**Product**
A six-legged toy robot that dances: it walks on its legs, turns its body, swings its arms, lights up and plays tunes.

**Who needs it and why**
- Children play with it indoors, on tables and floors.
- The buyer is a toy importer serving discount chains. Prices are renegotiated every year, so pieces and assembly minutes count.
- This is a cheap product; cost comes before refinement.

**Volume and maker**
- 200,000 a year.
- A general toy factory with hand assembly, plastics, metalwork, finishing and tool-making, and outside suppliers for electronics, hardware, soft goods and packaging.

**Look and play**
- Space-robot style: helmeted head, lit face and chest, a cannon on each arm, light underneath.
- One switch starts and stops everything; no remote control.
- Walks forwards and backwards at 35 mm/s or more.
- Body turns at least 12° each way; arms swing at least 15° each way.

**Limits**
- In any pose: 200 mm high, 150 mm wide, 170 mm deep.
- 400 g with batteries.
- 4.5 V from alkaline AA cells of any make (up to 14.5 mm across and 50.5 mm long); 1.8 W on average.
- Does not topple on a surface tilted 10°, at any point of the dance.

**Rough handling**
- 50 N down on the head.
- 10 N at a foot, sideways or lengthwise.
- 20 N sideways at the end of an arm.
- 0.6 N m twisting the body, in any position.
- Holding a leg must neither stall the drive nor upset the walk afterwards.

**Safety**
- EN 71-1 and EN IEC 62115.
- Batteries reachable only with a tool; the cover's fastener stays with the cover.
- A reversed cell does no harm.

---

**What the brief asks of the drive**

I budget 325 g with cells, or 3.2 N. Three movements must run together in a cheap toy, so the first question is the number of motors. Separate motors for legs, waist and arms would allow free choreography. Each would add an 18 g can of 20 × 15 × 25 mm, a reduction and a reversing driver. One size 130 motor driving everything costs least, and the movements stay in step by themselves. The price is a fixed dance that can only run forwards or backwards.

**Six legs from two frames**

Six separate leg cranks would need shafts in three directions. Instead, two three-armed frames circle half a turn apart, each moving every second leg. Three feet always carry the toy while the other three swing.

Each frame hangs on two crank pins with 3 mm throw. Lifting the body takes 3.2 N × 3 mm = 9.6 mN m; with friction, waist and arms I estimate 23 mN m on average and 36 at most. A 5 mm throw would step higher, but would raise the lifting share to 16 mN m and the body's bob to 5 mm.

Each leg hangs from a hip arm on 2 mm steel pins. A ball on the frame steers it 14 mm below the knee. As the frame moves forward the front leg spreads; as it drops, the leg presses down. The hip knuckles swivel in the deck, so the corner legs can follow.

**Ninety-six to one, and a hand on the leg**

A spur train would need about four stages of 3.2 to 1. A single-start worm on a 30-tooth wheel, then a 10-tooth pinion driving two 32-tooth gears, gives 30 × 3.2 = 96. At 9,000 rpm the cranks turn at 94 rpm. The worm's lead angle is 5.7°, so greased plastic holds the pose when power stops.

The motor's 0.8 mN m gives 0.8 × 96 × 0.4 = 31 mN m at the cranks. That covers the average; the 36 mN m peaks draw on the reserve below stall, at 70.

A sprung face clutch sits between wheel and pinion. Slipping there leaves both crankshafts in phase; a clutch on each shaft would not. Its spring of 0.4 mm wire has a rate of about 0.93 N/mm, so 4 mm of compression gives 3.7 N. I expect slip at 48 to 54 mN m on the cranks, between the dance and the stall.

The crankshafts are 2 mm square steel, which sets gear and cranks at fixed angles without keys. Both shafts run on moulded hubs of 4.4 mm in greased seats. Two pins through case and gears hold the timing until the case is shut.

**Waist and arms for no extra motor**

A 16-tooth pinion on the front crankshaft turns a 32-tooth gear and the waist crank at half speed. The crank's barrel runs between two ribs in the right shell. A throw of 6.3 mm at 23.5 mm from the axis gives 15° each way.

A fixed post above the gearbox carries two balls, 28 mm either side of centre. Forked levers on the arms straddle them. When the body turns 15°, the balls shift 28 × sin 15° = 7.2 mm relative to it. Over a 19.6 mm lever that swings one arm up and the other down by 20°. A forced arm clicks round in its lever.

When the waist crank stands at dead centre, the clutch cannot yield. There, 0.6 N m puts about 27 N on the barrel at 22 mm. The 4.4 mm neck sees 27 × 5.1 / 8.4 = 16 MPa, and the 2 mm front rib, about 7 mm from its root, 27 × 7 / 11.5 = 16 MPa.

**Three cells in the head**

4.5 V means three AA cells. Their bay is 45 × 56.5 mm, 72 mm across its diagonal; the base is only 52.6 mm wide inside and already holds the drive. The head has the room. This puts the centre of mass near 100 mm up, which is the layout's main weakness.

The lid hooks in at the front and has one necked screw at the back, kept by a nylon washer. Shoulders in the tray keep a cell's flat end off the plus fingers. Two transistors also block reversed supply, and a 0.75 A resettable fuse limits faults. The slide switch carries only their gate current.

**Shells that close round the works**

Head and torso are one left and one right moulding. A front and rear split would cut through both shoulder bearings; this split leaves each bore whole and pulls it along its own axis. The halves also trap face, chest bezel, tray, speaker and switch, and close round the waist collar with four screws.

**Materials and processes at 200,000 a year**

Injection moulding suits nearly everything: draft is built in, and one leg design serves six places.

- ABS makes shells, deck, gearbox and leg structure, with 1.8 mm walls on the body.
- Acetal makes worm, gears, frames and levers. PA6 runs against it as worm wheel, pinions and leg cranks.
- Polycarbonate makes visor, lenses and cannons; TPE makes the feet.
- Shafts and hip pins are headed from wire and nickel plated. Contacts are stamped in phosphor bronze.

The worm wheel's teeth are straight, so that it leaves a simple mould, and 0.07 mm thinner to accept the worm's lead.

Motor, speaker, switch, LEDs, connectors, cells and screws are bought.

**Wires across moving joints**

Arm wires pass through hollow shoulder journals, at least 4.2 mm wide inside. Motor and base-lamp wires cross the waist with slack. Battery, motor and speaker have different plug families, so none fits another's socket. Switch and lamps share one family, where a swap does no damage.

**Building and opening it**

Gearbox first, then cranks, frames with legs, deck, cage, waist crank and post. The left shell goes on and is loaded; the right lies alongside while leads are plugged in, then slides over. Its waist ring must pass the two right legs, so their covers are screwed on only afterwards, once a test run has stopped with the corner legs spread; cells and lid come last. That is an awkward step I accept for the closed waist. In use, only the battery lid opens; repair begins with the two right leg covers, then the four shell screws.

**Check against the brief**

- Height: met, about 177 of 200 mm with the 3 mm bob. Width: met, about 130 of 150 mm. Depth: met, about 147 of 170 mm with front and rear legs spread.
- Mass: met on estimate. The budget is 325 g and the pieces may reach about 356 g, against 400 g.
- Walking speed: to be tested. An estimated 28 mm a turn at 94 rpm gives 44 mm/s, and the motor reverses.
- Body and arm swing: met, at least 14° and 18° each way after play, against 12° and 15°.
- 4.5 V from any AA cells: met in size, as 3 × 14.5 = 43.5 mm fits the bay's 45 and 50.5 mm leaves 6 for the contacts, with the contact force to be tested. Average power: to be tested. The dance can draw 0.45 A, which is 2.0 W, so a routine without a break could exceed 1.8 W. The main board's program must therefore stop the motor for a quarter of each routine, which is not in the model yet, at the cost of some dancing: with at most 0.9 W for lights and sound, 0.75 × 2.0 + 0.25 × 0.9 = 1.7 W.
- 10° tilt: to be tested. Three feet at about 50 mm radius leave 25 mm to the tipping line in mid-step and about 23 mm at worst, and 23/100 is 13° at rest.
- 50 N on the head: to be tested. The most loaded frame arm is estimated at 33 MPa.
- 10 N at a foot: to be tested, with little margin sideways. If the hip stem took it all, it would see 10 × 55 / 13.6 = 40 MPa, close to ABS's yield. The ball's thin neck shares the load; how much must be worked out, and the stem thickened if that is too little.
- 20 N on an arm: to be tested. The journal sees 20 × 53 / 67 = 16 MPa; the split 9 mm neck of the arm is weaker, and its stress has yet to be calculated.
- 0.6 N m twist: to be tested. At dead centre, crank neck and front rib stay near 16 MPa.
- Held leg: to be tested, as slip depends on grease and wear. At 3.5 V the stall falls to 70 × 3.5 / 4.5 = 54 mN m, level with the slip, so it needs a softer spring or a cut-off above 3.5 V.
- One switch, lights and tunes: met in design; the boards' components are still to be drawn and their circuits to be tested.
- Tool-only battery access and kept screw: met in design, as the washer's 1.9 mm bore holds the 2.5 mm thread. Reversed cell: not shown; its flat end stops only 0.2 mm short of the plus finger, so the tolerances need a sum. Both standards: to be tested.
- Volume: not shown; 1.2 million leg shells a year need cavities and cycle times planned. Cost: not costed; pieces and assembly minutes must be priced before release.

design.py (build123d, millimetres) builds the pieces and their assembly, and ends with product, the parts list, where each made piece names the folder of its shop programs. Its other words: bodies: what moves as one, the first standing still; joins: how the copies of a body hold; joints: a tree, each at 0 in the pose drawn; loops: pins that close a linkage; couples: gears, screws, belts and cables; followers: pushed along until they touch; cables: drawn only; order: each copy with the way it comes from, and how far; show: about six seconds of the product at work; yearly: how many are made in a year; spec: the ratings, loads, sizes and flows of such a product; drives: what moves each axis; balances: it walks, flies, swims or balances. Part 1 of 3:

FILE: design.py
"""Six-legged dancing toy robot: one motor walks two tripods of legs, twists the waist and swings the arms."""
import math
from functools import cache

from build123d import *


# ---------------------------------------------------------------- all mouldings
WALL = 1.8
THIN = 1.3
DRAFT = 0.8
LEAN = math.tan(math.radians(DRAFT))
GAP = 0.15  # between covers
RUN = 0.2  # on the diameter of a running fit
LEAD_IN = 0.6
SHAFT = 2.0
PRESS_BORE, PIN_BORE = 1.92, 2.15
SCREW, PILOT, PASSAGE, BOSS, WELL = 2.2, 1.7, 2.4, 4.6, 4.8  # tapping screws ST2.2
LED3 = 3.0

# ---------------------------------------------------------------- pose
WAIST = -13.0
CRANK_ANGLE = 180.0  # of the left cranks, from +y toward +z
WAIST_SWING, WAIST_STOP = 15.0, 16.0
ARM_MEAN = 12.0  # above level

# ---------------------------------------------------------------- head and torso (x to its left, -y forward)
# y, half width, bottom, top, half width of the flat at the bottom and at the top
HEAD = [(-47, 44.8, 102.4, 161.4, 16, 16), (-37, 44.8, 102.4, 161.6, 16, 16), (-27, 44.7, 102.4, 162.8, 15, 15), (-17, 44.4, 102.3, 165.4, 14, 12),
        (-7, 44, 102, 168.8, 12, 9), (3, 43.6, 102, 171.8, 10, 7), (13, 42.8, 102.5, 173.3, 8, 6), (23, 40.8, 104.5, 172.8, 6, 5),
        (32.6, 35.6, 108.5, 169.5, 4, 5), (40.8, 27.6, 115, 163, 2, 3), (47, 16.8, 124.5, 153, 0, 0), (49.7, 3, 136, 141, 0, 0)]
FACE_AT, FACE_TILT, FACE_SWEEP = (0, -39.2, 131.9), 10.3, 1.0
VISOR_W, VISOR_H, LIP = 41.3, 26.2, 1.8  # half sizes of the opening
RING_Z, RING_TOP = 58.3, 67.3
# z, half width, front, back, fullness (2 is an ellipse)
TORSO = [(57.0, 39.0, -31.6, 32, 2.2), (66.4, 39.0, -31.6, 32, 2.2), (RING_TOP, 38.1, -30.8, 31.2, 2.2), (67.9, 34.6, -28, 29.6, 2.4), (69.0, 34.0, -27.4, 29.1, 2.4),
         (96, 33.6, -24.2, 29, 2.4), (100, 33.6, -24.4, 29, 2.4), (103.5, 33.6, -25.6, 29, 2.4), (120, 33.4, -25.6, 27, 2.2)]
FLOOR = 1.3
SHOULDER_Y, SHOULDER_Z, SHOULDER_R = 1.0, 95.2, 13.0
SHOULDER_FACE, BEARING_END, JOURNAL = 35.2, 29.2, 9.0
EAR_Y, EAR_Z, EAR_R, EAR_FLOOR, EAR_FACE = 3.2, 129.5, 19.5, 34.5, 48.0
CAP_R, CAP_RISE, CAP_SEAT, SLOT_ANGLE = 14.2, 5.4, 1.5, 46.0
CAP_SLOT, CAP_SLOT_PITCH, CAP_BOSS_PITCH = (15.0, 1.8), 3.6, 17.0
CAP_PANEL = (21.0, 6.4, 0.45)  # the sunk oblong round the slots
FIN = [(3, 10), (22.6, 32), (25.6, 32.2), (31, 26.6), (30.8, 24.8), (17, 1)]  # from the ear's centre
FIN_RECESS = [(14, 16), (19.2, 22.2), (23.8, 18.4), (18.9, 10.6)]
FIN_X, FIN_TIP = (41.7, 46.2), 2.2  # its faces where it leaves the ring, and its thickness at the tip
LID_W, LID_FRONT, LID_BACK, LID_CORNER, LID_NOSE = 24.0, -34.0, 40.0, 15.0, (5.2, -37.6)
LUG, LUG_Y, LUG_TOP = (8.0, 5.2), -34.3, 165.8
DISC_Y, DISC_R, DISC_RISE, DISC_GROOVE = 5.0, 16.2, 0.7, (22.0, 4.6, -45.0)
LID_SCREW_Y, TONGUE_X, TONGUE_Z, LID_RIBS = 34.8, 12.0, (158.2, 159.4), (-10.0, 13.0)
# The lid's screw turns in a steel nut. It leaves the nut after 3.2 mm; at 4 mm its thread meets the retainer on its neck, under the lid.
LID_SCREW, LID_SCREW_L, LID_NECK, LID_WELL = 2.5, 10.0, (1.8, 6.3), 5.6  # M2.5
RETAINER, NUT, NUT_Z = (1.9, 5.0, 0.5), (5.0, 2.0), 148.5  # bore, outside and thickness; ISO 4032 M2.5
BEZEL = [(24.3, 68.3), (24.3, 80.5), (7.8, 94.5)]  # left half of the outline: x, z
LENS = [(13.3, 72.9), (13.3, 84.2), (6.3, 90.4)]
BEZEL_FRONT, BEZEL_CURVE, BEZEL_TILT, BEZEL_BORDER, BEZEL_BACK = -30.6, 52.0, 7.5, 2.3, -14.3
PRISM, BEZEL_TAB, BEZEL_TAB_X = 3.2, (70.5, 78.5), 26.8
BEZEL_HEEL = (-20.5, 91.5)  # y of the back of its upper wall, from that height up
CHEST_LAMP = (-18.5, 96.2)  # y, underside of its shelf
SHELL_SCREWS = [(24.7, 72.5, -5.0), (24.7, 103.5, -2.0), (35.2, 142.0, 10.0), (-24.0, 110.0, 14.0)]  # y, z, x of the joint
SPEAKER_D, SPEAKER_Y, SPEAKER_Z, SPEAKER_RIM, SPEAKER_DEPTH = 27.0, 44.0, 138.0, 2.0, 5.0
SOUND_SLOTS, SOUND_PITCH = (5, 8, 9, 8, 5), 3.6  # half lengths
SWITCH, SWITCH_Y, SWITCH_Z, KNOB, SWITCH_TRAVEL = (8.6, 4.4, 4.4), 26.9, 88.0, 2.0, 2.0  # SK12D07
SWITCH_PITCH, SWITCH_LEGS, SWITCH_LUG = 2.0, 8.2, 2.5  # of its terminals, over its frame legs, and their length
WIRE_CLIP = (21.5, 15.5, 106.0)  # the mouth of the slot that keeps two leads off the seam

# ---------------------------------------------------------------- face
VISOR_AT, VISOR_BACK, FLANGE_AT = 0.2, 2.4, 2.7  # depths behind the rim
VISOR_FLANGE, FLANGE_DROP = 0.9, 0.6
MASK_BACK, FILM_AT, FILM = FLANGE_AT + 2 * THIN, VISOR_BACK + 0.1 + THIN, 0.3
FACE_STOPS = ((21, 29.5), (0, 38), (-21, 28))  # the ribs behind the mask's flange, by their drop below the face's middle and their inner edge
FILM_SIZE, FILM_HOLE = (74.0, 44.0), 4.8
EYE_X, EYE_UP, EYE_R, EYE_LINE, EYE_SPLIT = 20.3, 5.3, 10.2, 2.3, 1.6
SMILE_UP, SMILE_R, SMILE_TOP = -7.6, 10.8, -11.6
FACE_BOARD, FACE_BOARD_UP, FACE_BOARD_AT, FACE_SCREW_X = (50.0, 22.0), -3.0, 10.0, 6.0
BOARD, BOARD_CORNER = 1.2, 2.0

# ---------------------------------------------------------------- battery bay: IEC LR6 cells
CELL_D, CELL_L, CELL_PITCH, CELL_Z, CELL_Y = 14.3, 50.3, 14.9, 148.2, 1.2
CELL_WAYS = {-1: 1, 0: -1, 1: 1}  # each bay's plus end: at the back (1) or the front
TRAY_ROOM, TRAY_FLOOR, TRAY_TOP = (45.0, 56.5), 138.9, 155.5
TRAY_PEG, TRAY_PEGS = 3.0, (-17.0, 18.0)
STRIP, FINGER_W, TAIL, TAIL_LUG, BAR_H, BEND_R = 0.3, 6.0, (4.0, 4.3), 0.35, 4.0, 0.9
FINGER = [(14.6, 90.0), (0.2, 85.7), (6.7, 40.0), (1.6, 0.0)]  # a straight, and the bend after it: up the wall, over, and down to the cell
FINGER_SET = 7.0  # degrees that it stands further out without a cell: 0.35 to 1.05 of travel and 1.2 to 3.5 N over all sizes of LR6
CRADLES = (CELL_Y - 14, CELL_Y + 14)
POLE_GUARD = (3.4, 4.2)  # from the cell's axis and from the wall: a flat end stops 0.2 short of the plus finger, and only the pip reaches it
POLE_SIGN, POLE_SIGN_Y = (5.0, 1.0, 0.4), 19.0  # length, line and height of the plus and minus on the floor
RIBBON, RIBBON_TOP = (8.0, 0.2), 161.5
MAIN_BOARD, MAIN_BOARD_Y, MAIN_BOARD_Z, MAIN_SCREW_X = (46.0, 34.0), 1.0, 132.1, 18.5
# Two-way connectors: pitch, the socket's length, width and height, and the height over the plug. No plug fits another family's socket.
CONNECTORS = {"XH": (2.5, 7.4, 5.8, 7.0, 9.8), "PH": (2.0, 5.9, 4.5, 6.0, 8.0), "ZH": (1.5, 4.5, 3.5, 4.5, 5.8), "PicoBlade": (1.25, 4.2, 3.2, 4.2, 5.7)}
OWN_FAMILY = {"battery": "XH", "motor": "PH", "speaker": "PicoBlade"}  # the switch and the lamps take ZH, and come to no harm if they are swapped
SOCKET_PITCH, SOCKET_ROW = 8.0, 12.5
SOCKET_ROWS = {SOCKET_ROW: ["switch", "battery", "speaker", "motor"], -SOCKET_ROW: ["base lamp", "left lamp", "face", "chest lamp", "right lamp"]}
SOCKETS = {name: ((k - 2) * SOCKET_PITCH, y) for y, row in SOCKET_ROWS.items() for k, name in enumerate(row)}  # on the board
FAMILY = {name: OWN_FAMILY.get(name, "ZH") for name in SOCKETS}
FACE_LEDS = [(x, up - FACE_BOARD_UP) for x, up in ((EYE_X, EYE_UP), (-EYE_X, EYE_UP), (0, SMILE_UP))]  # at the centre of each arc, so that it is lit evenly
FACE_PADS, WIRE = (3.6, 2.0), 0.9  # the pads' pitch and height; 28 AWG

# ---------------------------------------------------------------- arms (from the shoulder's axis, on the seam)
ARM_X, ARM_OUT, ARM_IN = 44.0, 11.5, 8.6
FOREARM_Z = -14.0
FOREARM = [(10.0, 7.0), (16, 8.9), (23, 10.7), (30, 11.7), (37.2, 12.1)]  # along, radius
MUZZLE, CUFF = 38.0, 31.5
NECK = ((-6.0, -5.0), (-16.0, -13.0), 9.0)  # y and z of its ends, diameter
SPINE, SPINE_TOP = (-2.0, 17.0, 1.6), 2.5  # from and to along the neck, and thickness; how far it crosses the seam
SHOULDER_DISC = (8.2, 0.6)  # radius and depth of the sunk disc
ARM_SCREW, ARM_WALL, JOURNAL_WALL = 25.0, 1.5, 2.4
ARM_LAMP, ARM_LAMP_Z, ARM_PEG = 33.4, FOREARM_Z + 4.8, (6.8, 2.5)
JOURNAL_END, WIRE_WAY, SEAT_D, SEAT_FLATS = 24.3, 4.5, 7.4, 6.6  # the way passes the lamp's 3.8 flange
CANNON_R, CANNON_RISE, BARREL, BARREL_CIRCLE, BARREL_TIP = 10.5, 11.6, 5.0, 6.3, 15.2
CANNON_GATE_Y = CANNON_R + 0.1  # the flat on the flange that leaves room for the gate's stub
CANNON_TURN, CANNON_KEY = 20.0, 15.0  # of the barrels from the flats on its flange, and of the flats in the left arm

# ---------------------------------------------------------------- legs (from the knee: u outward, w up)
LEG_CROWN = [(-11, 8.0), (-1, 7.5), (4, 6.8), (9, 4.2), (13.2, -1.5), (15.4, -9.5), (16.2, -18.5), (15.5, -30.5), (13.3, -39.5), (9.5, -48.5), (7.2, -53)]
LEG_SIDE = [(12.2, 10), (12.4, -4), (12.1, -17), (11.1, -30), (9.4, -40), (6.6, -48.5), (5.0, -52)]  # half width at the back
LEG_BACK = [(-5.5, 4.2), (-7.9, 2.4), (-8.6, -0.5), (-4.6, -30), (-2.8, -41.5), (-0.5, -49)]
LEG_CURVE, LEG_DRAFT, LEG_WALL, LEG_EDGE, LEG_END, HOOD = 14.5, 2.5, 1.7, 2.5, -49.3, -1.0
GROOVE_W, GROOVE = -30.2, (1.8, 0.7)
SHIELD = [(6.9, -2.2), (6.2, -16.8), (1.6, -25.2)]
SHIELD_LINE, SHIELD_RISE = 1.9, 0.6
CHEVRONS, CHEVRON = (-39.2, -44.6), (5.0, 4.6, 1.7)  # tips; half width, rise, line
TOE_NOTCH = (2.0, 3.5, 1.8)  # the scallops at the lower corners: where they start across and outward, and their height
CARRIER = [(9.5, -3.8), (9.5, -17), (8.5, -30), (6.6, -40), (3.0, -42.5), (3.0, -50)]
CARRIER_T, LEG_SCREW_W, LEG_PEG_W = 1.6, -30.0, -36.0
TANG_T, TANG_TOP = 2.4, -38.2
CARRIER_RIB_X, CARRIER_RIB = 3.8, [(0, -4), (1.4, -4), (4.5, -8), (7.5, -20), (7.5, -31), (1.6, -41), (0, -41)]
SOCKET, BALL, BALL_NECK = (2.5, -14.0), 4.4, 2.4
FOOT_U, FOOT, FOOT_TOP = 3.6, (12.4, 12.0), LEG_END - 0.35
SOLE = [(1.35, 0.1, 1.8, 10.9), (2.65, 0.4, 5.2, 8.6), (3.55, 1.1, 8.5, 5.4)]  # depth, how far heel and toe draw in, width
FOOT_KEY, FOOT_KEY_U, FOOT_KEY_W = 2.0, 2.9, -46.0  # the peg of the shell that locks the foot on

# ---------------------------------------------------------------- hips and base
HIP_R, HIP_OFFSET, HIP_Z = 23.5, 6.0, 49.0
KNEE = (18.5, 4.5)  # from the hip pin
HIP_ARM_W, BLADE, EYE, HIP_ARM_TOP, HIP_WEB = 12.0, 8.0, 2.5, 6.6, (4.0, 15.1)
HIP_POCKET = (6.6, 6.5, 2.0)  # across, along, deep
STEM, KNUCKLE_Z, KNUCKLE_T = 5.2, 55.3, 4.4
SKIRT_R, SKIRT_Z, SKIRT_IN = (29.6, 28.4), 36.0, 26.3
COLLAR_R, PLATE_Z, DECK_TOP, WAIST_LUG = 27.6, 59.9, 61.4, (8.0, 30.0)
HIP_WINDOW, HIP_SLOT = 17.0, HIP_ARM_W + 2
POST_R, POST_D, POST_ANGLES, POST_FOOT = 25.5, 5.2, (30, 150, 210, 330), 30.5
CAGE_R, CAGE_Z, CAGE_TOP, CUP_TOP, CAGE_HOLE = 28.6, 25.2, 29.5, 32.5, 19.5
COVER_R, COVER, BASE_LAMP = 21.2, [(19.5, 0), (18.4, 1.7), (15, 3.2), (8, 4.3), (0, 4.6)], (16.5, 29.3)
MOUNT, TAB_T, WIRE_HOLE = (-7.2, -22.0), 1.6, (20.5, 0.0)
WIRE_HOLE_D = 6.0  # passes the base lamp's plug

# ---------------------------------------------------------------- tripod frames
THROW, CRANK_PIN, CRANK_X, CRANK_T = 3.0, 3.6, 8.5, 2.5
BEAM_X, BEAM_T, BEAM_H = 11.2, 3.5, 7.8
LINK_Z, LINK_H, LINK_W = 39.5, 6.0, 3.8
HUB_Z, HUB_H, RAMPS = {"upper": 43.0, "lower": 29.6}, 7.0, ((8.5, 16.0), (12.0, 19.5))  # radii over which an arm's two edges step to its level
HANGER_W = 4.8  # the arm that hangs from the beam carries the other two: 50 N on the head bend it to 33 MPa
GUIDE_X, GUIDE_Y, GUIDE_Z = BEAM_X - 0.15, (3.0, 13.0), (50.0, 52.0)  # the pad on the gearbox that keeps a loaded frame from rolling
CORNER_BALL, END_BALL = (52.4, 39.3), (52.1, 38.8)  # radius and height at mid-stroke; the corner feet stand at both hand-overs

# ---------------------------------------------------------------- gearbox
MODULE, BACKLASH, SHIFT = 0.5, 0.08, 0.3
WHEEL_TEETH, PINION_TEETH, GEAR_TEETH, BRANCH_TEETH = 30, 10, 32, 16
WORM_R, WORM_TURNS, WORM_BORE, WORM_FLOOR, FACE = 2.5, 5.5, 1.95, 1.2, 2.4
WHEEL_RELIEF = 0.07  # the worm wheel's teeth are straight, to leave the mould, and thinner by this for the worm's lead
CRANK_Z, CENTRES = 60.0, MODULE * (PINION_TEETH + GEAR_TEETH) / 2
MESH = 30.0  # of the crankshafts below the clutch axle; at this angle both gears stand alike, so that their square bores are parallel
CRANK_Y, AXLE_Z = CENTRES * math.cos(math.radians(MESH)), CRANK_Z + CENTRES * math.sin(math.radians(MESH))
SQUARE_CORNER, SQUARE_GRIP = 0.3, 0.06  # the crankshafts are square; their corners, and how much tighter the bores are
TIMING_R, TIMING_HOLE = 4.2, 1.5  # two pins through case and gears hold the shafts in step until the case is shut
WAIST_SHAFT_Z = CRANK_Z + MODULE * (BRANCH_TEETH + GEAR_TEETH) / 2
MOTOR_Y, MOTOR_Z, WORM_Z = MODULE * WHEEL_TEETH / 2 + WORM_R, 74.0, 63.0
MOTOR_CAN = (20.0, 15.0, 25.0)  # size 130
CASE_X, CASE_ROOM, OPENING = 8.3, 6.9, (14.8, 19.5)
CASE_TOP = 101.4
LEAD_CLIP = (13.0, 100.0)  # x and z of the slot in which hot-melt glue holds each motor wire
CASE = [(-14.5, 49.8), (14.5, 49.8), (19.3, 54.6), (19.3, CASE_TOP), (-9.0, CASE_TOP), (-19.3, 77.5), (-19.3, 54.6)]
CASE_SCREWS = [(0.0, 53.0), (-10.3, 83.8), (-6.4, 94.0)]
SPIGOT = (3.8, 2.5)  # on each screw boss of the left half
SEAT_PLAY, WAIST_SEAT_X = 0.13, 2.0
GEAR_X, GEAR_WEB, HUB_D, BUSH_JOURNAL = 4.2, 1.5, 4.4, 3.0
BRANCH_X, BRANCH_FACE, WAIST_SHAFT, WAIST_BORE, WAIST_HUB = -6.4, 4.1, 3.0, 2.92, 5.6
CLUTCH_R, CLUTCH_TEETH, CLUTCH_DEPTH, CLUTCH_X = 3.8, 6, 0.6, 1.9
SPRING = dict(wire=0.4, outer=4.2, active_coils=5, free_length=8.8, fitted_length=4.8)
COLLAR_T = 0.7
WAIST_WEB_X, WAIST_WEB_R, WAIST_PIN_X, WAIST_NECK, WAIST_HEAD = (15.2, 18.4), 4.4, 23.5, 4.4, 6.4
WAIST_NECK_SET = 0.7  # toward the shaft, so that the neck clears the front rib at the end of the swing
WAIST_THROW = WAIST_PIN_X * math.tan(math.radians(WAIST_SWING))
FORK_T, FORK = 2.0, (63.8, 81.0, 21.2)  # the ribs that the waist crank runs between: bottom, top, inner edge
FORK_GUSSETS = (68.5, 75.5)
FORK_Y = -CRANK_Y * math.cos(math.radians(WAIST_SWING))
ROCKER_X, ROCKER_Y, ROCKER_Z, ROCKER_T, ROCKER_BALL = 28.0, -1.0, 114.8, 2.4, 4.0
CLIP_Z, CLIP_T, BARB = 88.0, 1.7, 0.8
LEVER_X, LEVER_T, LEVER_SLOT = 25.9, 3.0, (16.0, 23.5)
JAW, JAW_ROOT, JAW_GAP, JAW_BARB = 2.7, 12.5, 5.0, 0.4

X, Y, Z = Vector(1, 0, 0), Vector(0, 1, 0), Vector(0, 0, 1)
FACE_PLANE = Plane(FACE_AT, x_dir=X, z_dir=(-Y).rotate(Axis.X, FACE_TILT))  # z out of the face, y up it


# ================================================================ shapes that mouldings are made of
def sin(angle):
    return math.sin(math.radians(angle))


def cos(angle):
    return math.cos(math.radians(angle))


def polar(radius, angle):
    return radius * cos(angle), radius * sin(angle)


def around(angle):
    """Turns what points forward by that angle toward the robot's left."""
    return Rot(0, 0, angle)


def peg(start, end, d, draft=DRAFT):
    """A round boss or core pin, d across at its start; it narrows toward its end, or widens if the draft is negative."""
    way = Vector(end) - Vector(start)
    plane = Plane(start, z_dir=way)
    if not draft:
        return Solid.make_cylinder(d / 2, way.length, plane)
    return Solid.make_cone(d / 2, d / 2 - way.length * math.tan(math.radians(draft)), way.length, plane)


def hole(start, end, d):
    return peg(start, end, d, 0)


def pilot(start, end):
    """The cored hole of a tapping screw."""
    return peg(start, end, PILOT + 0.08, 0.6)


def funnel(mouth, way, d, depth=LEAD_IN):
    """The lead-in of a hole that runs that way from its mouth."""
    return peg(Vector(mouth) - way * 0.1, Vector(mouth) + way * (depth + 0.1), d + 2 * depth + 0.2, 45)


def ball(centre, d):
    return Pos(centre) * Solid.make_sphere(d / 2)


def block(x0, x1, y0, y1, z0, z1):
    return Solid.make_box(abs(x1 - x0), abs(y1 - y0), abs(z1 - z0), Plane((min(x0, x1), min(y0, y1), min(z0, z1))))


def oblong(u0, u1, v0, v1):
    return [(u0, v0), (u1, v0), (u1, v1), (u0, v1)]


def both_sides(half):
    return [*half, *[(-u, v) for u, v in reversed(half)]]


def outline(points, inset=0.0, radius=0.0):
    """A polygon, moved in by inset, with round corners."""
    corners = [Vector(*p) for p in points]
    hand = math.copysign(1, sum(a.cross(b).Z for a, b in zip(corners, corners[1:] + corners[:1])))
    moved = []
    for a, b, c in zip(corners[-1:] + corners, corners, corners[1:] + corners[:1]):
        first, second = Z.cross(b - a).normalized() * hand, Z.cross(c - b).normalized() * hand
        moved.append(b + (first + second) * (inset / (1 + first.dot(second))))
    face = Face(Wire.make_polygon(moved))
    return (face.fillet_2d(radius, face.vertices()) if radius else face).outer_wire()


def prism(plane, points, start, end, draft=DRAFT, inset=0.0, radius=0.0):
    """The polygon drawn along the plane's normal; it narrows from start to end, or widens if the draft is negative."""
    first = plane.offset(start) * outline(points, inset, radius)
    if not draft:
        return Solid.extrude(Face(first), plane.z_dir * (end - start))
    shrink = abs(end - start) * math.tan(math.radians(draft))
    return Solid.make_loft([first, plane.offset(end) * outline(points, inset + shrink, radius)], ruled=True)


def flare(points, x, depth=LEAD_IN):
    """The lead-in of a gap that runs outward from x; the points are its section, y and z."""
    return prism(Plane.YZ, points, x - 0.1, x + depth + 0.05, 45, inset=-depth - 0.1)


def turned(plane, profile):
    """A solid of revolution about the plane's normal, from (radius, height) points; a list among them is a smooth curve."""
    with BuildPart() as body:
        with BuildSketch(Plane.XZ):
            with BuildLine():
                runs = [step if isinstance(step, list) else [step] for step in profile]
                for run, following in zip(runs, runs[1:] + runs[:1]):
                    if len(run) == 3:
                        ThreePointArc(*run)
                    elif len(run) > 3:
                        Spline(*run)
                    if run[-1] != following[0]:
                        Line(run[-1], following[0])
            make_face()
        revolve(axis=Axis.Z)
    return plane * body.part.solid()


def dome(radius, rise, base=0.0):
    """The arc of a spherical cap, from its rim to its crown."""
    sphere = (radius**2 + rise**2) / (2 * rise)
    return [(radius, base), (radius / 2, base + rise - sphere + math.sqrt(sphere**2 - radius**2 / 4)), (0, base + rise)]


def offset_points(points, inset):
    """The points of an open curve, moved to its right."""
    path = [Vector(*p) for p in points]
    ways = [((b - a).normalized() + (c - b).normalized()).normalized() for a, b, c in zip([path[0] * 2 - path[1], *path], path, [*path[1:], path[-1] * 2 - path[-2]])]
    return [tuple(p + way.cross(Z) * inset)[:2] for p, way in zip(path, ways)]


def even_spline(points):
    return Edge.make_spline([Vector(*p) for p in points], parameters=list(range(len(points))))


# ================================================================ head and torso
def head_point(row, angle, past=1.5):
    """A point of the head's section: flats above and below, and quarter ellipses to the widest line."""
    y, width, bottom, top, flat_below, flat_above = row
    flat, half = ((flat_above if angle < 90 else flat_below) + past) / (width + past), (top - bottom) / 2
    across, up = sin(angle), cos(angle)
    if across <= flat * abs(up):
        reach = 1 / abs(up)
    else:
        a, b, c = across**2 + (up * (1 - flat)) ** 2, -2 * across * flat, 2 * flat - 1
        reach = (-b + math.sqrt(b * b - 4 * a * c)) / (2 * a)
    x = (width + past) * reach * across - past
    return Vector(x, y, bottom + half + reach * up * (half - (1.8 * LEAN * x + 0.2 * (1 - math.cos(min(x / 6, math.pi)))) * abs(up)))


@cache
def head(inset):
    """The left half of the head, a little past the seam; inset moves its skin inward."""
    grid = [[head_point(row, 180 * k / 16) for k in range(17)] for row in HEAD]
    sections = []
    for i, points in enumerate(grid):
        normals = [Z, *[(b - a).cross(Y).normalized() for a, b in zip(points, points[2:])], -Z]
        slopes = [(b - a).dot(n) / (b.Y - a.Y) for a, b, n in zip(grid[max(i - 1, 0)], grid[min(i + 1, len(grid) - 1)], normals)]
        mean = sum(slopes) / len(slopes)
        along = inset * mean / math.hypot(1, mean)
        moved = [p + Y * along - n * (inset * math.hypot(1, s) - s * along) for p, n, s in zip(points, normals, slopes)]
        sections.append(Wire([even_spline(moved), Edge.make_line(moved[-1], moved[0])]))
    return Solid.make_loft(sections)


def oval(z, width, front, back, power, inset, facing):
    """A little more than half of the torso's section."""
    bulge = lambda v: math.copysign(abs(v) ** (2 / power), v)
    turns = [facing + 15 * (k - 6.5) for k in range(14)]
    points = [Vector((width - inset) * bulge(cos(t)), (front + back) / 2 + ((back - front) / 2 - inset) * bulge(sin(t)), z) for t in turns]
    return Wire([even_spline(points), Edge.make_line(points[-1], points[0])])


@cache
def trunk(inset, facing=0):
    """Waist ring and torso: their left half, or the front one if facing is -90."""
    rows = [(z - inset * (RING_Z < z < 70) * 0.95, *sizes) for z, *sizes in TORSO]
    return Solid.make_loft([oval(*row, inset, facing) for row in rows], ruled=True)


def swept_face(depth):
    """All that lies in front of the rim's face, which sweeps back a little on each side."""
    slope = math.tan(math.radians(FACE_SWEEP))
    return prism(Plane(FACE_AT, x_dir=X, z_dir=-FACE_PLANE.y_dir), [(-10, -depth + 10 * slope), (60, -depth - 60 * slope), (60, 30), (-10, 30)], -50, 50, 0)


def stadium(width, height):
    """The visor's outline; its flats rise a little to the seam."""
    lean = 2 * DRAFT
    x, y = width - height + height * sin(lean), height * cos(lean)
    peak = y + x * math.tan(math.radians(lean))
    edges = []
    for s in (1, -1):
        edges += [Edge.make_line((0, s * peak), (s * x, s * y)), Edge.make_three_point_arc((s * x, s * y), (s * width, 0), (s * x, -s * y)), Edge.make_line((s * x, -s * y), (0, -s * peak))]
    return Wire(edges)


def stadium_plate(grow, front, back, drop=0.0):
    """A plate of the visor's outline, between two depths behind the rim."""
    return Solid.extrude(Face(Pos(0, -drop, -front) * stadium(VISOR_W + grow, VISOR_H + grow)), Z * (front - back))


def ear_axis(x, y=0.0, z=0.0):
    return x, EAR_Y + y, EAR_Z + z


def shoulder_axis(x):
    return x, SHOULDER_Y, SHOULDER_Z


def cap_bosses():
    return [polar(s * CAP_BOSS_PITCH / 2, SLOT_ANGLE + 90) for s in (1, -1)]


@cache
def skin(inset):
    """The left half of head and torso as one solid."""
    with BuildPart() as body:
        add(head(inset) - swept_face(inset * LIP / WALL))
        if not inset:
            rim = body.faces().filter_by(GeomType.PLANE).sort_by(Axis.Y)[0]
            fillet(rim.edges().sort_by(SortBy.LENGTH)[-1], 1.1)
        add(trunk(inset))
        add(peg(shoulder_axis(22), shoulder_axis(SHOULDER_FACE - inset), 2 * (SHOULDER_R - 0.2 - inset)))
        add(peg(ear_axis(EAR_FLOOR - inset), ear_axis(50), 2 * (EAR_R + GAP + inset), -DRAFT), mode=Mode.SUBTRACT)
        split(bisect_by=Plane((0, 0, RING_Z + inset * FLOOR / WALL), z_dir=(-0.8 * LEAN, 0, 1)), keep=Keep.TOP)
        split(bisect_by=Plane.YZ.offset(-0.5 * bool(inset)), keep=Keep.TOP)
    return body.part.solid()


def lid_outline(inset):
    """The left half of the lid's plan, a little past the seam."""
    nose, tip = LID_NOSE
    side, back, corner = LID_W - inset, LID_BACK - inset, LID_CORNER - inset
    front = [(side, back - corner - 0.4), (side, LID_FRONT + inset + 1.5), (side - 1.2, LID_FRONT + inset + 0.3),
             (nose + 0.5 - inset, LID_FRONT + inset), (nose - inset, tip + inset + 0.1), (-1, tip + inset), (-1, back), (side - corner, back - 0.25)]
    arc = Edge.make_three_point_arc(front[-1], (side - corner * (1 - cos(45)), back - corner * (1 - sin(45)) - 0.3), front[0])
    return Face(Wire([*Wire.make_polygon(front, close=False).edges(), arc]))


def lid_prism(inset):
    return Solid.extrude(Pos(0, 0, TRAY_TOP - 0.5) * lid_outline(inset), Z * 25)


def bezel_prism(grow, back=BEZEL_BACK, radius=2.5):
    (x0, z0), _, (x2, z2) = BEZEL
    points = [(0, z0 - x0 * LEAN), *BEZEL, (0, z2 + x2 * LEAN), *[(-x, z) for x, z in BEZEL[::-1]]]
    ends = []
    for y, extra in ((back, 0), (BEZEL_FRONT - 3, (back - BEZEL_FRONT + 3) * LEAN)):
        face = Face(outline(points, extra - grow))
        ends.append(Plane.XZ.offset(-y) * face.fillet_2d(radius + grow - extra, [v for v in face.vertices() if abs(v.X) > 1]).outer_wire())
    return Solid.make_loft(ends, ruled=True)


def windows():
    """The openings of a shell that reach the seam."""
    slot = lambda z, half, length, y: prism(Plane.YZ, oblong(y, 55, z - half, z + half), -1, length, 1.2)
    sound = [slot(SPEAKER_Z + SOUND_PITCH * (k - 2), 0.9, length, SPEAKER_Y + 1) for k, length in enumerate(SOUND_SLOTS)]
    return [FACE_PLANE * stadium_plate(0, -2, LIP + 1.2), lid_prism(0), bezel_prism(GAP), hole((0, 0, RING_Z - 2), (0, 0, RING_Z + 2.2), 2 * COLLAR_R + 0.6),
            slot(SWITCH_Z, KNOB / 2 + 0.3, (KNOB + SWITCH_TRAVEL) / 2 + 0.3, SWITCH_Y - 0.5), *sound]


def rib(y0, y1, z0, z1, x):
    """A rib that stands out from the side wall as far as x."""
    return prism(Plane.YZ, oblong(y0, y1, z0, z1), x, 48, -0.6)


def shell_fittings():
    """The ribs and bosses that both shells have, and what is cut from them."""
    stop = MASK_BACK + 0.25
    face = Plane(FACE_AT, x_dir=FACE_PLANE.z_dir, z_dir=X)
    speaker_ribs, socket_x = ((10, 6.5), (0, 11), (-10, 6.5)), TRAY_ROOM[0] / 2 + THIN + 0.5
    pocket = SWITCH_Y - SWITCH[2] - 0.1, SWITCH_Y + 0.1, SWITCH_Z - SWITCH[1] / 2 - 0.1, SWITCH_Z + SWITCH[1] / 2 + 0.1
    ribs = [prism(face, oblong(-stop - 4, -stop, up - 0.5, up + 0.5), x, 48, -0.6) for up, x in FACE_STOPS]
    ribs += [peg((socket_x, y, TRAY_TOP - 1.5), (48, y, TRAY_TOP - 1.5), TRAY_PEG + 2.4, -DRAFT) for y in TRAY_PEGS]
    ribs += [rib(SPEAKER_Y - SPEAKER_RIM - 1.6, 54, SPEAKER_Z + up - 0.5, SPEAKER_Z + up + 0.5, x) for up, x in speaker_ribs]
    ribs += [prism(Plane.YZ, oblong(SWITCH_Y - SWITCH[2] - 1.2, 35, SWITCH_Z - SWITCH[1] / 2 - 1.2, SWITCH_Z + SWITCH[1] / 2 + 1.2), 2.2, 25, -0.6)]
    ribs += [prism(Plane.YZ, oblong(-30, CHEST_LAMP[0] + 3, CHEST_LAMP[1], CHEST_LAMP[1] + 1.2), 0, 35, -0.6)]
    ribs += [rib(BEZEL_HEEL[0] + 0.1, BEZEL_HEEL[0] + 0.1 + THIN, BEZEL_HEEL[1] + 0.5, CHEST_LAMP[1] + 0.5, 2.5)]
    edge = ((COLLAR_R + 0.4) * sin(30 - WAIST_STOP) - WAIST_LUG[0] / 2) / cos(30 - WAIST_STOP)  # where a lug of the deck stops a forced waist
    ribs += [rib(s * edge, s * (edge - THIN), RING_Z + 1, DECK_TOP + 0.3, COLLAR_R + 0.4) for s in (1, -1)]
    ribs += [peg(shoulder_axis(BEARING_END), shoulder_axis(36), JOURNAL + 3, -DRAFT)]
    cuts = [peg((20, y, TRAY_TOP - 1.5), (36.5, y, TRAY_TOP - 1.5), TRAY_PEG + 0.35) for y in TRAY_PEGS]
    cuts += [hole((0, SPEAKER_Y - SPEAKER_RIM - 0.1, SPEAKER_Z), (0, SPEAKER_Y + 0.1, SPEAKER_Z), SPEAKER_D + 0.3)]
    cuts += [block(-1, SWITCH[0] / 2 + 0.1, *pocket), block(-1, SWITCH_LEGS / 2 + 0.6, pocket[0] + 1.1, pocket[1] - 1.1, pocket[2] - 2, pocket[2] + 0.2)]
    cuts += [prism(Plane.YZ, oblong(SWITCH_Y - SWITCH[2] + 0.3, SWITCH_Y - 0.3, SWITCH_Z - 1.9, SWITCH_Z + 1.9), 3, 22, 0.6)]
    cuts += [hole((0, CHEST_LAMP[0], CHEST_LAMP[1] - 1), (0, CHEST_LAMP[0], CHEST_LAMP[1] + 2), LED3 + 0.1)]
    cuts += [flare(oblong(*pocket), 2.2, 0.4), *[funnel((socket_x, y, TRAY_TOP - 1.5), X, TRAY_PEG + 0.35, 0.4) for y in TRAY_PEGS]]
    cuts += [flare(oblong(SPEAKER_Y - SPEAKER_RIM - 0.1, SPEAKER_Y + 0.1, SPEAKER_Z + up - 1, SPEAKER_Z + up + 1), x) for up, x in speaker_ribs]
    cuts += [prism(face, oblong(-stop, 1 - stop, up - 1, up + 1), x - 0.1, x + 1, 45, inset=-1) for up, x in FACE_STOPS]
    return ribs, cuts


def shell_holes():
    return [peg(shoulder_axis(SHOULDER_FACE + 0.5), shoulder_axis(BEARING_END - 0.5), JOURNAL + RUN, -0.6),
            *[hole(ear_axis(EAR_FLOOR - 3, y, z), ear_axis(EAR_FLOOR + 1, y, z), PASSAGE) for y, z in cap_bosses()]]


def screw_wells():
    """Drawn on the left side; they belong to the right shell."""
    return [peg((WALL + 1.2 - x, y, z), (48, y, z), WELL - 0.2, -0.6) for y, z, x in SHELL_SCREWS]


def hollow_shell(bosses, more_ribs):
    """Drawn on the left side; some of the bosses reach past the seam."""
    ribs, cuts = shell_fittings()
    with BuildPart() as fittings:
        add(ribs)
        add(cuts, mode=Mode.SUBTRACT)
        add([*bosses, *more_ribs])
    with BuildPart() as shell:
        add(skin(0))
        add(skin(WALL) - fittings.part, mode=Mode.SUBTRACT)
        add([boss & block(-30, 0, -60, 60, 50, 180) for boss in bosses if boss.bounding_box().min.X < 0])
        add(windows(), mode=Mode.SUBTRACT)
        add(shell_holes(), mode=Mode.SUBTRACT)
    return shell.part


def make_left_shell():
    """Has the screw bosses, a rib behind the chest bezel, and a clip for the leads that run down the torso."""
    clip_x, clip_y, clip_z = WIRE_CLIP
    bosses = [peg((x, y, z), (48, y, z), BOSS - 0.2, -0.6) for y, z, x in SHELL_SCREWS]
    webs = [rib(y + 0.5, 34, z - 1.3, z + 1.3, 0.5) for y, z, x in SHELL_SCREWS[:2]]
    backing = rib(BEZEL_BACK + GAP, BEZEL_BACK + GAP + FORK_T, BEZEL[0][1], *FORK[1:])
    clip = [rib(clip_y + s * (WIRE + 0.1), clip_y + s * (WIRE + THIN), clip_z - 2, clip_z + 2, clip_x) for s in (1, -1)]
    with BuildPart() as shell:
        add(hollow_shell(bosses, [*webs, backing, *clip]))
        add([pilot((x, y, z), (x + 8, y, z)) for y, z, x in SHELL_SCREWS], mode=Mode.SUBTRACT)
    return shell.part


def make_right_shell():
    """Has the screw wells, and the two ribs that the waist crank runs between; the front one also backs the chest bezel."""
    bottom, top, edge = FORK
    gap = WAIST_HEAD / 2 + 0.2
    tubes = [peg((-x - 1, y, z), (48, y, z), BOSS + 2.2, -0.6) for y, z, x in SHELL_SCREWS]
    fork = [rib(FORK_Y + s * gap, FORK_Y + s * (gap + FORK_T), *FORK) - flare(oblong(FORK_Y - gap, FORK_Y + gap, bottom - 1, top + 1), edge, 0.5) for s in (1, -1)]
    root = FORK_Y + gap + FORK_T - 0.3
    gusset = prism(Plane.XY, [(edge + 0.2, root), (36, root), (36, root + 10)], bottom, top, 0)
    fork += [gusset & rib(root - 1, root + 12, z - THIN / 2, z + THIN / 2, edge) for z in FORK_GUSSETS]
    with BuildPart() as shell:
        add(hollow_shell(tubes, fork))
        add(screw_wells(), mode=Mode.SUBTRACT)
        add([peg((-x, y, z), (-x - 2, y, z), BOSS, -2) for y, z, x in SHELL_SCREWS], mode=Mode.SUBTRACT)
        add([peg((4 - x, y, z), (-x - 1, y, z), PASSAGE, -0.6) for y, z, x in SHELL_SCREWS], mode=Mode.SUBTRACT)
        mirror(about=Plane.YZ, mode=Mode.REPLACE)
    return shell.part


# ================================================================ battery lid and bay
def lid_well(grow=0.0):
    return peg((0, LID_SCREW_Y, TRAY_TOP + WALL - grow), (0, LID_SCREW_Y, 180), LID_WELL + 1.5 * grow, -DRAFT)


def lid_tongue(x):
    return block(x - 3, x + 3, LID_FRONT - 1.8, LID_FRONT + 2.2, *TONGUE_Z)


def lug_plan():
    return oblong(-LUG[0] / 2, LUG[0] / 2, LUG_Y - LUG[1] / 2, LUG_Y + LUG[1] / 2)


def lug_room():
    return prism(Plane.XY, lug_plan(), 158, LUG_TOP - WALL, 2, inset=THIN)


def make_battery_lid():
    with BuildPart() as half:
        add(lid_prism(GAP) & head(0))
        add(hole((0, DISC_Y, 165), (0, DISC_Y, 180), 2 * DISC_R) & head(-DISC_RISE))
        with BuildPart(mode=Mode.PRIVATE) as ribs:
            add([prism(Plane.XY, oblong(-3, TRAY_ROOM[0] / 2 + 1.4, y - 0.45, y + 0.45), TRAY_TOP, 176, -0.6) for y in LID_RIBS])
            add(lid_well(WALL))
            add(prism(Plane.XY, oblong(TONGUE_X - 2.9, TONGUE_X + 2.9, LID_FRONT - 1, LID_FRONT + 2.1), sum(TONGUE_Z) / 2, 170, -DRAFT))
        add(head(WALL) - ribs.part, mode=Mode.SUBTRACT)
        add(lid_tongue(TONGUE_X))
        split(bisect_by=Plane.YZ, keep=Keep.TOP)
    with BuildPart() as lid:
        add(half.part)
        mirror(about=Plane.YZ)
        add(prism(Plane.XY, lug_plan(), 160.9, LUG_TOP, 2, radius=0.9))
        fillet(lid.edges().filter_by(lambda e: abs(e.center().Z - LUG_TOP) < 0.01 and e.center().Y < LUG_Y + LUG[1]), 0.6)
        add(lug_room(), mode=Mode.SUBTRACT)
        add(disc_groove(), mode=Mode.SUBTRACT)
        add([lid_well(), hole((0, LID_SCREW_Y, 150), (0, LID_SCREW_Y, 160), LID_SCREW + RUN)], mode=Mode.SUBTRACT)
    return lid.part


def disc_groove():
    """The slanting groove across the lid's disc."""
    length, width, angle = DISC_GROOVE
    slot = Pos(0, DISC_Y, 0) * Rot(0, 0, angle) * prism(Plane.XY, oblong(-length / 2, length / 2, -width / 2, width / 2), 168, 178, -DRAFT, radius=width / 2 - 0.1)
    return [(slot & block(0, s * 20, -20, 30, 160, 180)) - crown for s, crown in ((1, head(0.3)), (-1, head(0.3).mirror(Plane.YZ)))]


def tray_end(side):
    return CELL_Y + side * TRAY_ROOM[1] / 2


def contact_places():
    """The two end contacts and the two bridges: x, and front (-1) or back (1)."""
    return [(-CELL_PITCH, 1), (CELL_PITCH, -1)], [(-CELL_PITCH / 2, -1), (CELL_PITCH / 2, 1)]


def tray_plan():
    return oblong(-TRAY_ROOM[0] / 2, TRAY_ROOM[0] / 2, tray_end(-1), tray_end(1))


def tray_room():
    return prism(Plane.XY, tray_plan(), TRAY_FLOOR, TRAY_TOP + 1, -0.6, radius=0.6)


def retainer_seat():
    """The retainer lies here when the screw is first pushed through it; the step below lets it dish."""
    _, outside, thick = RETAINER
    r, floor = outside / 2 + 0.15, -thick - 0.1
    return turned(Plane((0, LID_SCREW_Y, TRAY_TOP)), [(0, 1), (r, 1), (r, floor), (LID_SCREW / 2 + 0.7, floor), (LID_SCREW / 2, floor - 0.7), (0, floor - 0.7)])


def hexagon(across_flats):
    return [polar(across_flats / 2 / cos(30), 60 * k) for k in range(6)]


def pole_guards():
    """Two shoulders beside each plus finger; where a bridge's bar passes, the shoulder stands off the wall."""
    (beside, reach), (_, bridges) = POLE_GUARD, contact_places()
    guards = []
    for k, side in CELL_WAYS.items():
        for x in (k * CELL_PITCH + s * (beside + THIN / 2) for s in (1, -1)):
            start = 1.2 if any(end == side and abs(x - middle) < (CELL_PITCH + FINGER_W) / 2 for middle, end in bridges) else -0.5
            profile = [(start, TRAY_FLOOR - 0.2), (reach + 0.1, TRAY_FLOOR - 0.2), (reach, CELL_Z + 1), (reach - 1.6, CELL_Z + 4.5), (start + 0.15, CELL_Z + 4.5)]
            guards.append(prism(Plane.YZ, [(tray_end(side) - side * d, z) for d, z in profile], x - 2, x + 2, 0)
                          & prism(Plane.XY, oblong(x - THIN / 2, x + THIN / 2, -40, 40), TRAY_FLOOR - 0.5, TRAY_TOP, 0.6, inset=-0.1))
    return guards


def make_battery_tray():
    rim, bottom, reach = TRAY_TOP - TRAY_PEG, TRAY_FLOOR - THIN, TRAY_ROOM[0] / 2 + 6
    long, line, high = POLE_SIGN
    boss, boss_end = NUT[0] / 2 + 1.8, NUT_Z - 0.8
    pin = [(0, -reach), (TRAY_PEG / 2 - LEAD_IN, -reach), (TRAY_PEG / 2 - 0.025, LEAD_IN - reach)]
    with BuildPart() as tray:
        add(prism(Plane.XY, tray_plan(), TRAY_TOP, rim, 0, inset=-THIN - 0.15, radius=2))
        add(prism(Plane.XY, tray_plan(), rim, bottom, 0.6, inset=-THIN - 0.1, radius=1.9))
        add([turned(Plane.YZ.shift_origin((0, y, TRAY_TOP - TRAY_PEG / 2)), [*pin, *[(r, -x) for r, x in pin[::-1]]]) for y in TRAY_PEGS])
        add(prism(Plane.XY, oblong(-boss, boss, tray_end(1) - 2, LID_SCREW_Y + boss - 0.4), TRAY_TOP, boss_end, 0.6, radius=2.5))
        add([peg((x, MAIN_BOARD_Y, MAIN_BOARD_Z), (x, MAIN_BOARD_Y, bottom + 0.1), BOSS, -DRAFT) for x in (MAIN_SCREW_X, -MAIN_SCREW_X)])
        add(tray_room(), mode=Mode.SUBTRACT)
        with BuildPart():
            add([prism(Plane.XY, oblong(-23, 23, y - 0.6, y + 0.6), TRAY_FLOOR - 0.2, CELL_Z - 3) for y in CRADLES])
            add([hole((k * CELL_PITCH, -40, CELL_Z), (k * CELL_PITCH, 40, CELL_Z), CELL_D + 0.2) for k in CELL_WAYS], mode=Mode.SUBTRACT)
        add(pole_guards())
        with BuildSketch(Plane.XY.offset(TRAY_FLOOR)):
            with Locations([(k * CELL_PITCH, CELL_Y + s * POLE_SIGN_Y) for k in CELL_WAYS for s in (1, -1)]):
                Rectangle(long, line)
            with Locations([(k * CELL_PITCH, CELL_Y + side * POLE_SIGN_Y) for k, side in CELL_WAYS.items()]):
                Rectangle(line, long)
        extrude(amount=high)
        for x, side in sum(contact_places(), []):
            add(block(x - TAIL[0] / 2 + 0.04, x + TAIL[0] / 2 - 0.04, tray_end(side), tray_end(side) - side * (STRIP + 0.02), bottom - 1, TRAY_FLOOR + 0.5), mode=Mode.SUBTRACT)
        add([retainer_seat(), hole((0, LID_SCREW_Y, boss_end), (0, LID_SCREW_Y, TRAY_TOP), LID_SCREW + RUN)], mode=Mode.SUBTRACT)
        add(prism(Plane((0, LID_SCREW_Y, 0)), hexagon(NUT[0] - 0.06), boss_end - 1, NUT_Z + NUT[1], 0), mode=Mode.SUBTRACT)
        add([pilot((x, MAIN_BOARD_Y, MAIN_BOARD_Z), (x, MAIN_BOARD_Y, bottom + 0.4)) for x in (MAIN_SCREW_X, -MAIN_SCREW_X)], mode=Mode.SUBTRACT)
    return tray.part


def finger_section():
    """The bent strip, seen from its edge: y toward the cell, z up from the tray's floor."""
    sides = []
    for offset in (0, STRIP):
        at, way, edges = Vector(0, offset, -TAIL[1]), Z, []
        for k, (straight, bend) in enumerate(FINGER):
            end = at + way * (straight + (k == 0) * TAIL[1])
            edges.append(Edge.make_line(at, end))
            at = end
            if bend:
                radius = BEND_R + (STRIP - offset if bend > 0 else offset)
                pivot = Axis(at + way.cross(X) * math.copysign(radius, bend), X)
                turn = lambda angle: pivot.position + (at - pivot.position).rotate(Axis.X, -angle)
                edges.append(Edge.make_three_point_arc(at, turn(bend / 2), turn(bend)))
                at, way = turn(bend), way.rotate(Axis.X, -bend)
        sides.append((edges, at))
    return Face(Wire([*sides[0][0], *sides[1][0], Edge.make_line(sides[0][1], sides[1][1]), Edge.make_line((0, 0, -TAIL[1]), (0, STRIP, -TAIL[1]))]))


def tail_edge(staked):
    """One edge of the solder tail; it is pinched out into a lug under the tray's floor after fitting."""
    half, catch = TAIL[0] / 2, -THIN - 0.02
    lug = [(half - 0.1, catch - 1.2), (half + TAIL_LUG, catch - 0.4), (half + TAIL_LUG, catch), (half, catch)]
    return [(half - 0.2, -TAIL[1]), *(lug if staked else [(half, 1 - TAIL[1])]), (half, 0)]


def contact_outline(bridge, top, staked):
    """One finger or a bar with two, above the tail."""
    tail = tail_edge(staked)
    if not bridge:
        return both_sides([*tail, (FINGER_W / 2, 0), (FINGER_W / 2, top)])
    outer, inner = (CELL_PITCH + FINGER_W) / 2, (CELL_PITCH - FINGER_W) / 2
    return both_sides([*tail, (outer, 0), (outer, top), (inner, top), (inner, BAR_H)])


def contact(bridge, staked=True):
    with BuildPart() as strip:
        extrude(finger_section(), amount=CELL_PITCH, both=True)
        add(prism(Plane.XZ, contact_outline(bridge, 17, staked), -5, 1, 0), mode=Mode.INTERSECT)
    return strip.part


def make_end_contact():
    return contact(False)


def make_bridge_contact():
    return contact(True)


def board(size, screw_x):
    with BuildPart() as laminate:
        with BuildSketch():
            RectangleRounded(*size, BOARD_CORNER)
            with Locations((screw_x, 0), (-screw_x, 0)):
                Circle(PASSAGE / 2, mode=Mode.SUBTRACT)
        extrude(amount=BOARD)
    return laminate.part


def make_main_board():
    return board(MAIN_BOARD, MAIN_SCREW_X)


def make_face_board():
    return board(FACE_BOARD, FACE_SCREW_X)


# ================================================================ face, ears and chest
def visor_room():
    return stadium_plate(-WALL, VISOR_BACK, 6)


def mask_room():
    return stadium_plate(-WALL - GAP - THIN, FILM_AT, 8)


def make_visor():
    with BuildPart() as visor:
        add(stadium_plate(-GAP, 0, FLANGE_AT))
        add(turned(Plane(Vector(), x_dir=Y, z_dir=Z), [(0, -5), (VISOR_W + 2, -5), dome(VISOR_W + 2, 1.1, -VISOR_AT - 1.1)]), mode=Mode.INTERSECT)
        add(stadium_plate(VISOR_FLANGE, FLANGE_AT, FLANGE_AT + THIN, FLANGE_DROP))
        add(visor_room(), mode=Mode.SUBTRACT)
    return visor.part

def make_face_mask():
    with BuildPart() as mask:
        add(stadium_plate(-WALL - GAP, VISOR_BACK + 0.1, FLANGE_AT + THIN))
        add(stadium_plate(VISOR_FLANGE - 0.2, FLANGE_AT + THIN, MASK_BACK, FLANGE_DROP))
        add(mask_room(), mode=Mode.SUBTRACT)
        for x in (FACE_SCREW_X, -FACE_SCREW_X):
            add(peg((x, FACE_BOARD_UP, -FACE_BOARD_AT), (x, FACE_BOARD_UP, -VISOR_BACK - 1), BOSS - 0.2, -DRAFT))
            add(hole((x, FACE_BOARD_UP, -FACE_BOARD_AT), (x, FACE_BOARD_UP, -VISOR_BACK - 1.4), PILOT), mode=Mode.SUBTRACT)
        with BuildSketch():  # eyes
            with Locations((EYE_X, EYE_UP), (-EYE_X, EYE_UP)):
                Circle(EYE_R)
                Circle(EYE_R - EYE_LINE, mode=Mode.SUBTRACT)
                Rectangle(2.2 * EYE_R, EYE_SPLIT, mode=Mode.SUBTRACT)
        with BuildSketch():  # smile
            with Locations((0, SMILE_UP)):
                Circle(SMILE_R)
                Circle(SMILE_R - EYE_LINE, mode=Mode.SUBTRACT)
            split(bisect_by=Plane.XZ.offset(-SMILE_TOP), keep=Keep.TOP)
        extrude(amount=-MASK_BACK, mode=Mode.SUBTRACT)
    return mask.part


def make_diffuser():
    """Blue film behind the mask; it scatters the light of the LED that lies at the centre of each eye and of the smile."""
    with BuildPart() as film:
        with BuildSketch():
            SlotOverall(*FILM_SIZE)
            with Locations((FACE_SCREW_X, FACE_BOARD_UP), (-FACE_SCREW_X, FACE_BOARD_UP)):
                Circle(FILM_HOLE / 2, mode=Mode.SUBTRACT)
        extrude(amount=FILM)
    return film.part


def ear_room(grow=0.0):
    r, roof = EAR_R - 1.6 + grow, EAR_FACE - EAR_FLOOR - CAP_SEAT - 1.4 + grow
    return turned(Plane.XY, [(0, -1), (r, -1), (r - 0.2, roof - 1), (r - 1.4, roof), (0, roof)])


def ear_ring(fin):
    """z runs out from the floor of the shell's pocket."""
    high, waist = EAR_FACE - EAR_FLOOR, FIN_X[0] - EAR_FLOOR
    seat = high - CAP_SEAT
    with BuildPart() as ring:
        add(turned(Plane.XY, [(0, 0), (EAR_R - 0.1, 0), (EAR_R, waist), (EAR_R - 0.15, high - 2), (EAR_R - 1.2, high - 0.7), (CAP_R + 0.2, high), (CAP_R + 0.15, seat), (0, seat)]))
        if fin:
            tip, root = Vector(*FIN[2]), FIN_X[1] - EAR_FLOOR
            taper = Plane((0, 0, waist), x_dir=tip, z_dir=tip.cross(Z))
            wedge = prism(taper, [(0, -1), (0, root - waist), (EAR_R - 1, root - waist), (tip.length + 2, FIN_TIP), (tip.length + 2, -1)], -20, 20, 0)
            add(prism(Plane.XY, FIN, waist, root + 0.1, 10, radius=1.5) & wedge)
            add(prism(Plane.XY, FIN_RECESS, waist + THIN, high, -12), mode=Mode.SUBTRACT)
        add(ear_room(), mode=Mode.SUBTRACT)
        add([hole((x, y, 5), (x, y, high), BOSS + 0.3) for x, y in cap_bosses()], mode=Mode.SUBTRACT)
    return ring.part


def make_finned_ear_ring():
    return ear_ring(True)


def make_plain_ear_ring():
    return ear_ring(False)


def cap_body(inset):
    top = EAR_FACE - EAR_FLOOR
    return turned(Plane.XY, [(0, top - CAP_SEAT - inset), (CAP_R - inset, top - CAP_SEAT - inset), dome(CAP_R - inset, CAP_RISE - 0.5 * inset, top - 0.5 * inset)])


def cap_slots():
    length, width = CAP_SLOT
    plans = [oblong(-length / 2, length / 2, y - width / 2, y + width / 2) for y in (CAP_SLOT_PITCH / 2, -CAP_SLOT_PITCH / 2)]
    return [Rot(0, 0, SLOT_ANGLE) * prism(Plane.XY, plan, 13, 20, -3, inset=0.3, radius=0.55) for plan in plans]


def make_ear_cap():
    length, width, depth = CAP_PANEL
    panel = Rot(0, 0, SLOT_ANGLE) * prism(Plane.XY, oblong(-length / 2, length / 2, -width / 2, width / 2), 20, 14, 3, inset=-0.1, radius=width / 2 - 0.3)
    with BuildPart() as cap:
        add(cap_body(0))
        add(panel - cap_body(depth), mode=Mode.SUBTRACT)
        add(cap_body(1.4) - [peg((x, y, 0.1), (x, y, 20), BOSS - 0.2, -0.6) for x, y in cap_bosses()], mode=Mode.SUBTRACT)
        add([peg((x, y, 0.1), (x, y, 12.5), BOSS - 0.21, -0.6) for x, y in cap_bosses()])
        add([peg((x, y, 0), (x, y, 10), PILOT + 0.08, 0.6) for x, y in cap_bosses()], mode=Mode.SUBTRACT)
        add(cap_slots(), mode=Mode.SUBTRACT)
    return cap.part


CHEST = Plane((0, BEZEL_FRONT, BEZEL[0][1]), x_dir=X, z_dir=Z.rotate(Axis.X, -BEZEL_TILT))


def chest_face(inset):
    """All that lies behind the bezel's curved front."""
    return CHEST * Pos(0, BEZEL_CURVE, -15) * Rot(0, 0, 90) * Solid.make_cylinder(BEZEL_CURVE - inset, 60)


def lens_prism(grow, draft=DRAFT):
    return prism(Plane.XZ, both_sides(LENS), 20, 33, draft, inset=-grow - 6 * math.tan(math.radians(draft)), radius=0.6 + max(grow, 0))


def lens_room():
    return lens_prism(-1.3) & chest_face(2.1)


def bezel_relief():
    """The bezel's upper and lower walls end just inside the torso; the upper one has a flat heel, which rests on a rib of each shell."""
    return (trunk(WALL + 1, -90) & block(-22.6, 22.6, -40, 0, 66, 100)) - block(-23, 23, -41, *BEZEL_HEEL, 101)


def make_chest_bezel():
    with BuildPart() as bezel:
        add(bezel_prism(0) & chest_face(0))
        add(bezel_prism(-BEZEL_BORDER, radius=3.2) - chest_face(0.5), mode=Mode.SUBTRACT)
        add(bezel_relief(), mode=Mode.SUBTRACT)
        add([prism(Plane.XZ, oblong(s * 23.4, s * BEZEL_TAB_X, *BEZEL_TAB), -BEZEL_BACK, 20) & trunk(WALL + GAP, -90) for s in (1, -1)])
        add(bezel_prism(-1.4, BEZEL_BACK + 1) & chest_face(2), mode=Mode.SUBTRACT)
        add(lens_prism(0.1), mode=Mode.SUBTRACT)
    return bezel.part


def make_chest_lens():
    field = Face(outline(both_sides(LENS), -0.6))
    studs = []
    for x in [(k - 3.5) * PRISM for k in range(8)]:
        for z in [LENS[0][1] + (k + 0.55) * PRISM for k in range(6)]:
            if field.is_inside((x, z, 0)):
                seat = CHEST * Pos(0, BEZEL_CURVE, z - BEZEL[0][1] + 0.3) * Rot(0, 0, math.degrees(x / BEZEL_CURVE)) * Pos(0, 0.8 - BEZEL_CURVE, 0)
                studs.append(seat * prism(Plane.XZ, oblong(-1.55, 1.55, -1.55, 1.55), 0, 0.95, 56) & lens_prism(-0.1))
    with BuildPart() as lens:
        add(lens_prism(0) & chest_face(0.7))
        add(lens_prism(1.2, -DRAFT) & chest_face(2.05))
        add(chest_face(3.3), mode=Mode.SUBTRACT)
        add(lens_room(), mode=Mode.SUBTRACT)
        add(studs)
    return lens.part


# ================================================================ arms, drawn for the left side: x outward from the seam
FOREARM_AXIS = Plane((0, 0, FOREARM_Z), x_dir=X, z_dir=-Y)
LEVER_ANGLE = ARM_MEAN + math.degrees(math.atan2(SHOULDER_Y - ROCKER_Y, ROCKER_Z - SHOULDER_Z))  # forward of the arm's own vertical


@cache
def arm_skin(inset):
    side = offset_points([(radius, along) for along, radius in FOREARM], -inset)
    elbow, r = FOREARM[0][0] + inset, SHOULDER_R - inset
    side[0], side[-1] = (side[0][0], elbow), (side[-1][0], MUZZLE - 0.8 - 0.6 * inset)
    (y0, z0), (y1, z1), neck = NECK
    face, rim, sunk = ARM_OUT - inset, SHOULDER_DISC[0] - 0.3 * inset, SHOULDER_DISC[1]
    with BuildPart() as arm:
        add(turned(FOREARM_AXIS, [(0, elbow - 1.3), (1.2, elbow - 1.3), (side[0][0] - 1, elbow - 0.8), side,
                                  (side[-1][0] - 0.6, MUZZLE - 0.1 - inset), (1.2, MUZZLE + 1.2 - inset), (0, MUZZLE + 1.2 - inset)]))
        add(turned(Plane.YZ, [(0, inset - ARM_IN), (r - 0.7, inset - ARM_IN), (r - 0.15, inset - ARM_IN + 0.6), (r, 0),
                              [(r - 0.1, 4.6), (r - 1.6 + 0.2 * inset, face - 3 + 0.3 * inset), (rim, face - 0.4)], dome(rim - sunk, 0.4, face - 0.4 - sunk)]))
        add(Solid.make_cylinder(neck / 2 - inset, math.hypot(y1 - y0, z1 - z0), Plane((0, y0, z0), x_dir=X, z_dir=(0, y1 - y0, z1 - z0))))
    return arm.part.solid()


def flats(half):
    return block(-half, half, -15, 15, -50, 50)


def muzzle_room():
    """The lip and the groove that hold the cannon's flange; two flats key it."""
    groove = [(CANNON_R - 1, MUZZLE - 3), (CANNON_R + 0.75, MUZZLE - 2.85), (CANNON_R + 0.75, MUZZLE - 1.45), (CANNON_R + 0.1, MUZZLE - 1.3), (CANNON_R + 0.1, MUZZLE + 3)]
    return turned(FOREARM_AXIS, [(0, MUZZLE - 3.2), (1.2, MUZZLE - 3.2), *groove, (0, MUZZLE + 3)]) & (FOREARM_AXIS * around(CANNON_KEY) * flats(CANNON_R + 0.15))


def seat_ends():
    return LEVER_X - 0.1 - ARM_X, LEVER_X + LEVER_T + 0.1 - ARM_X
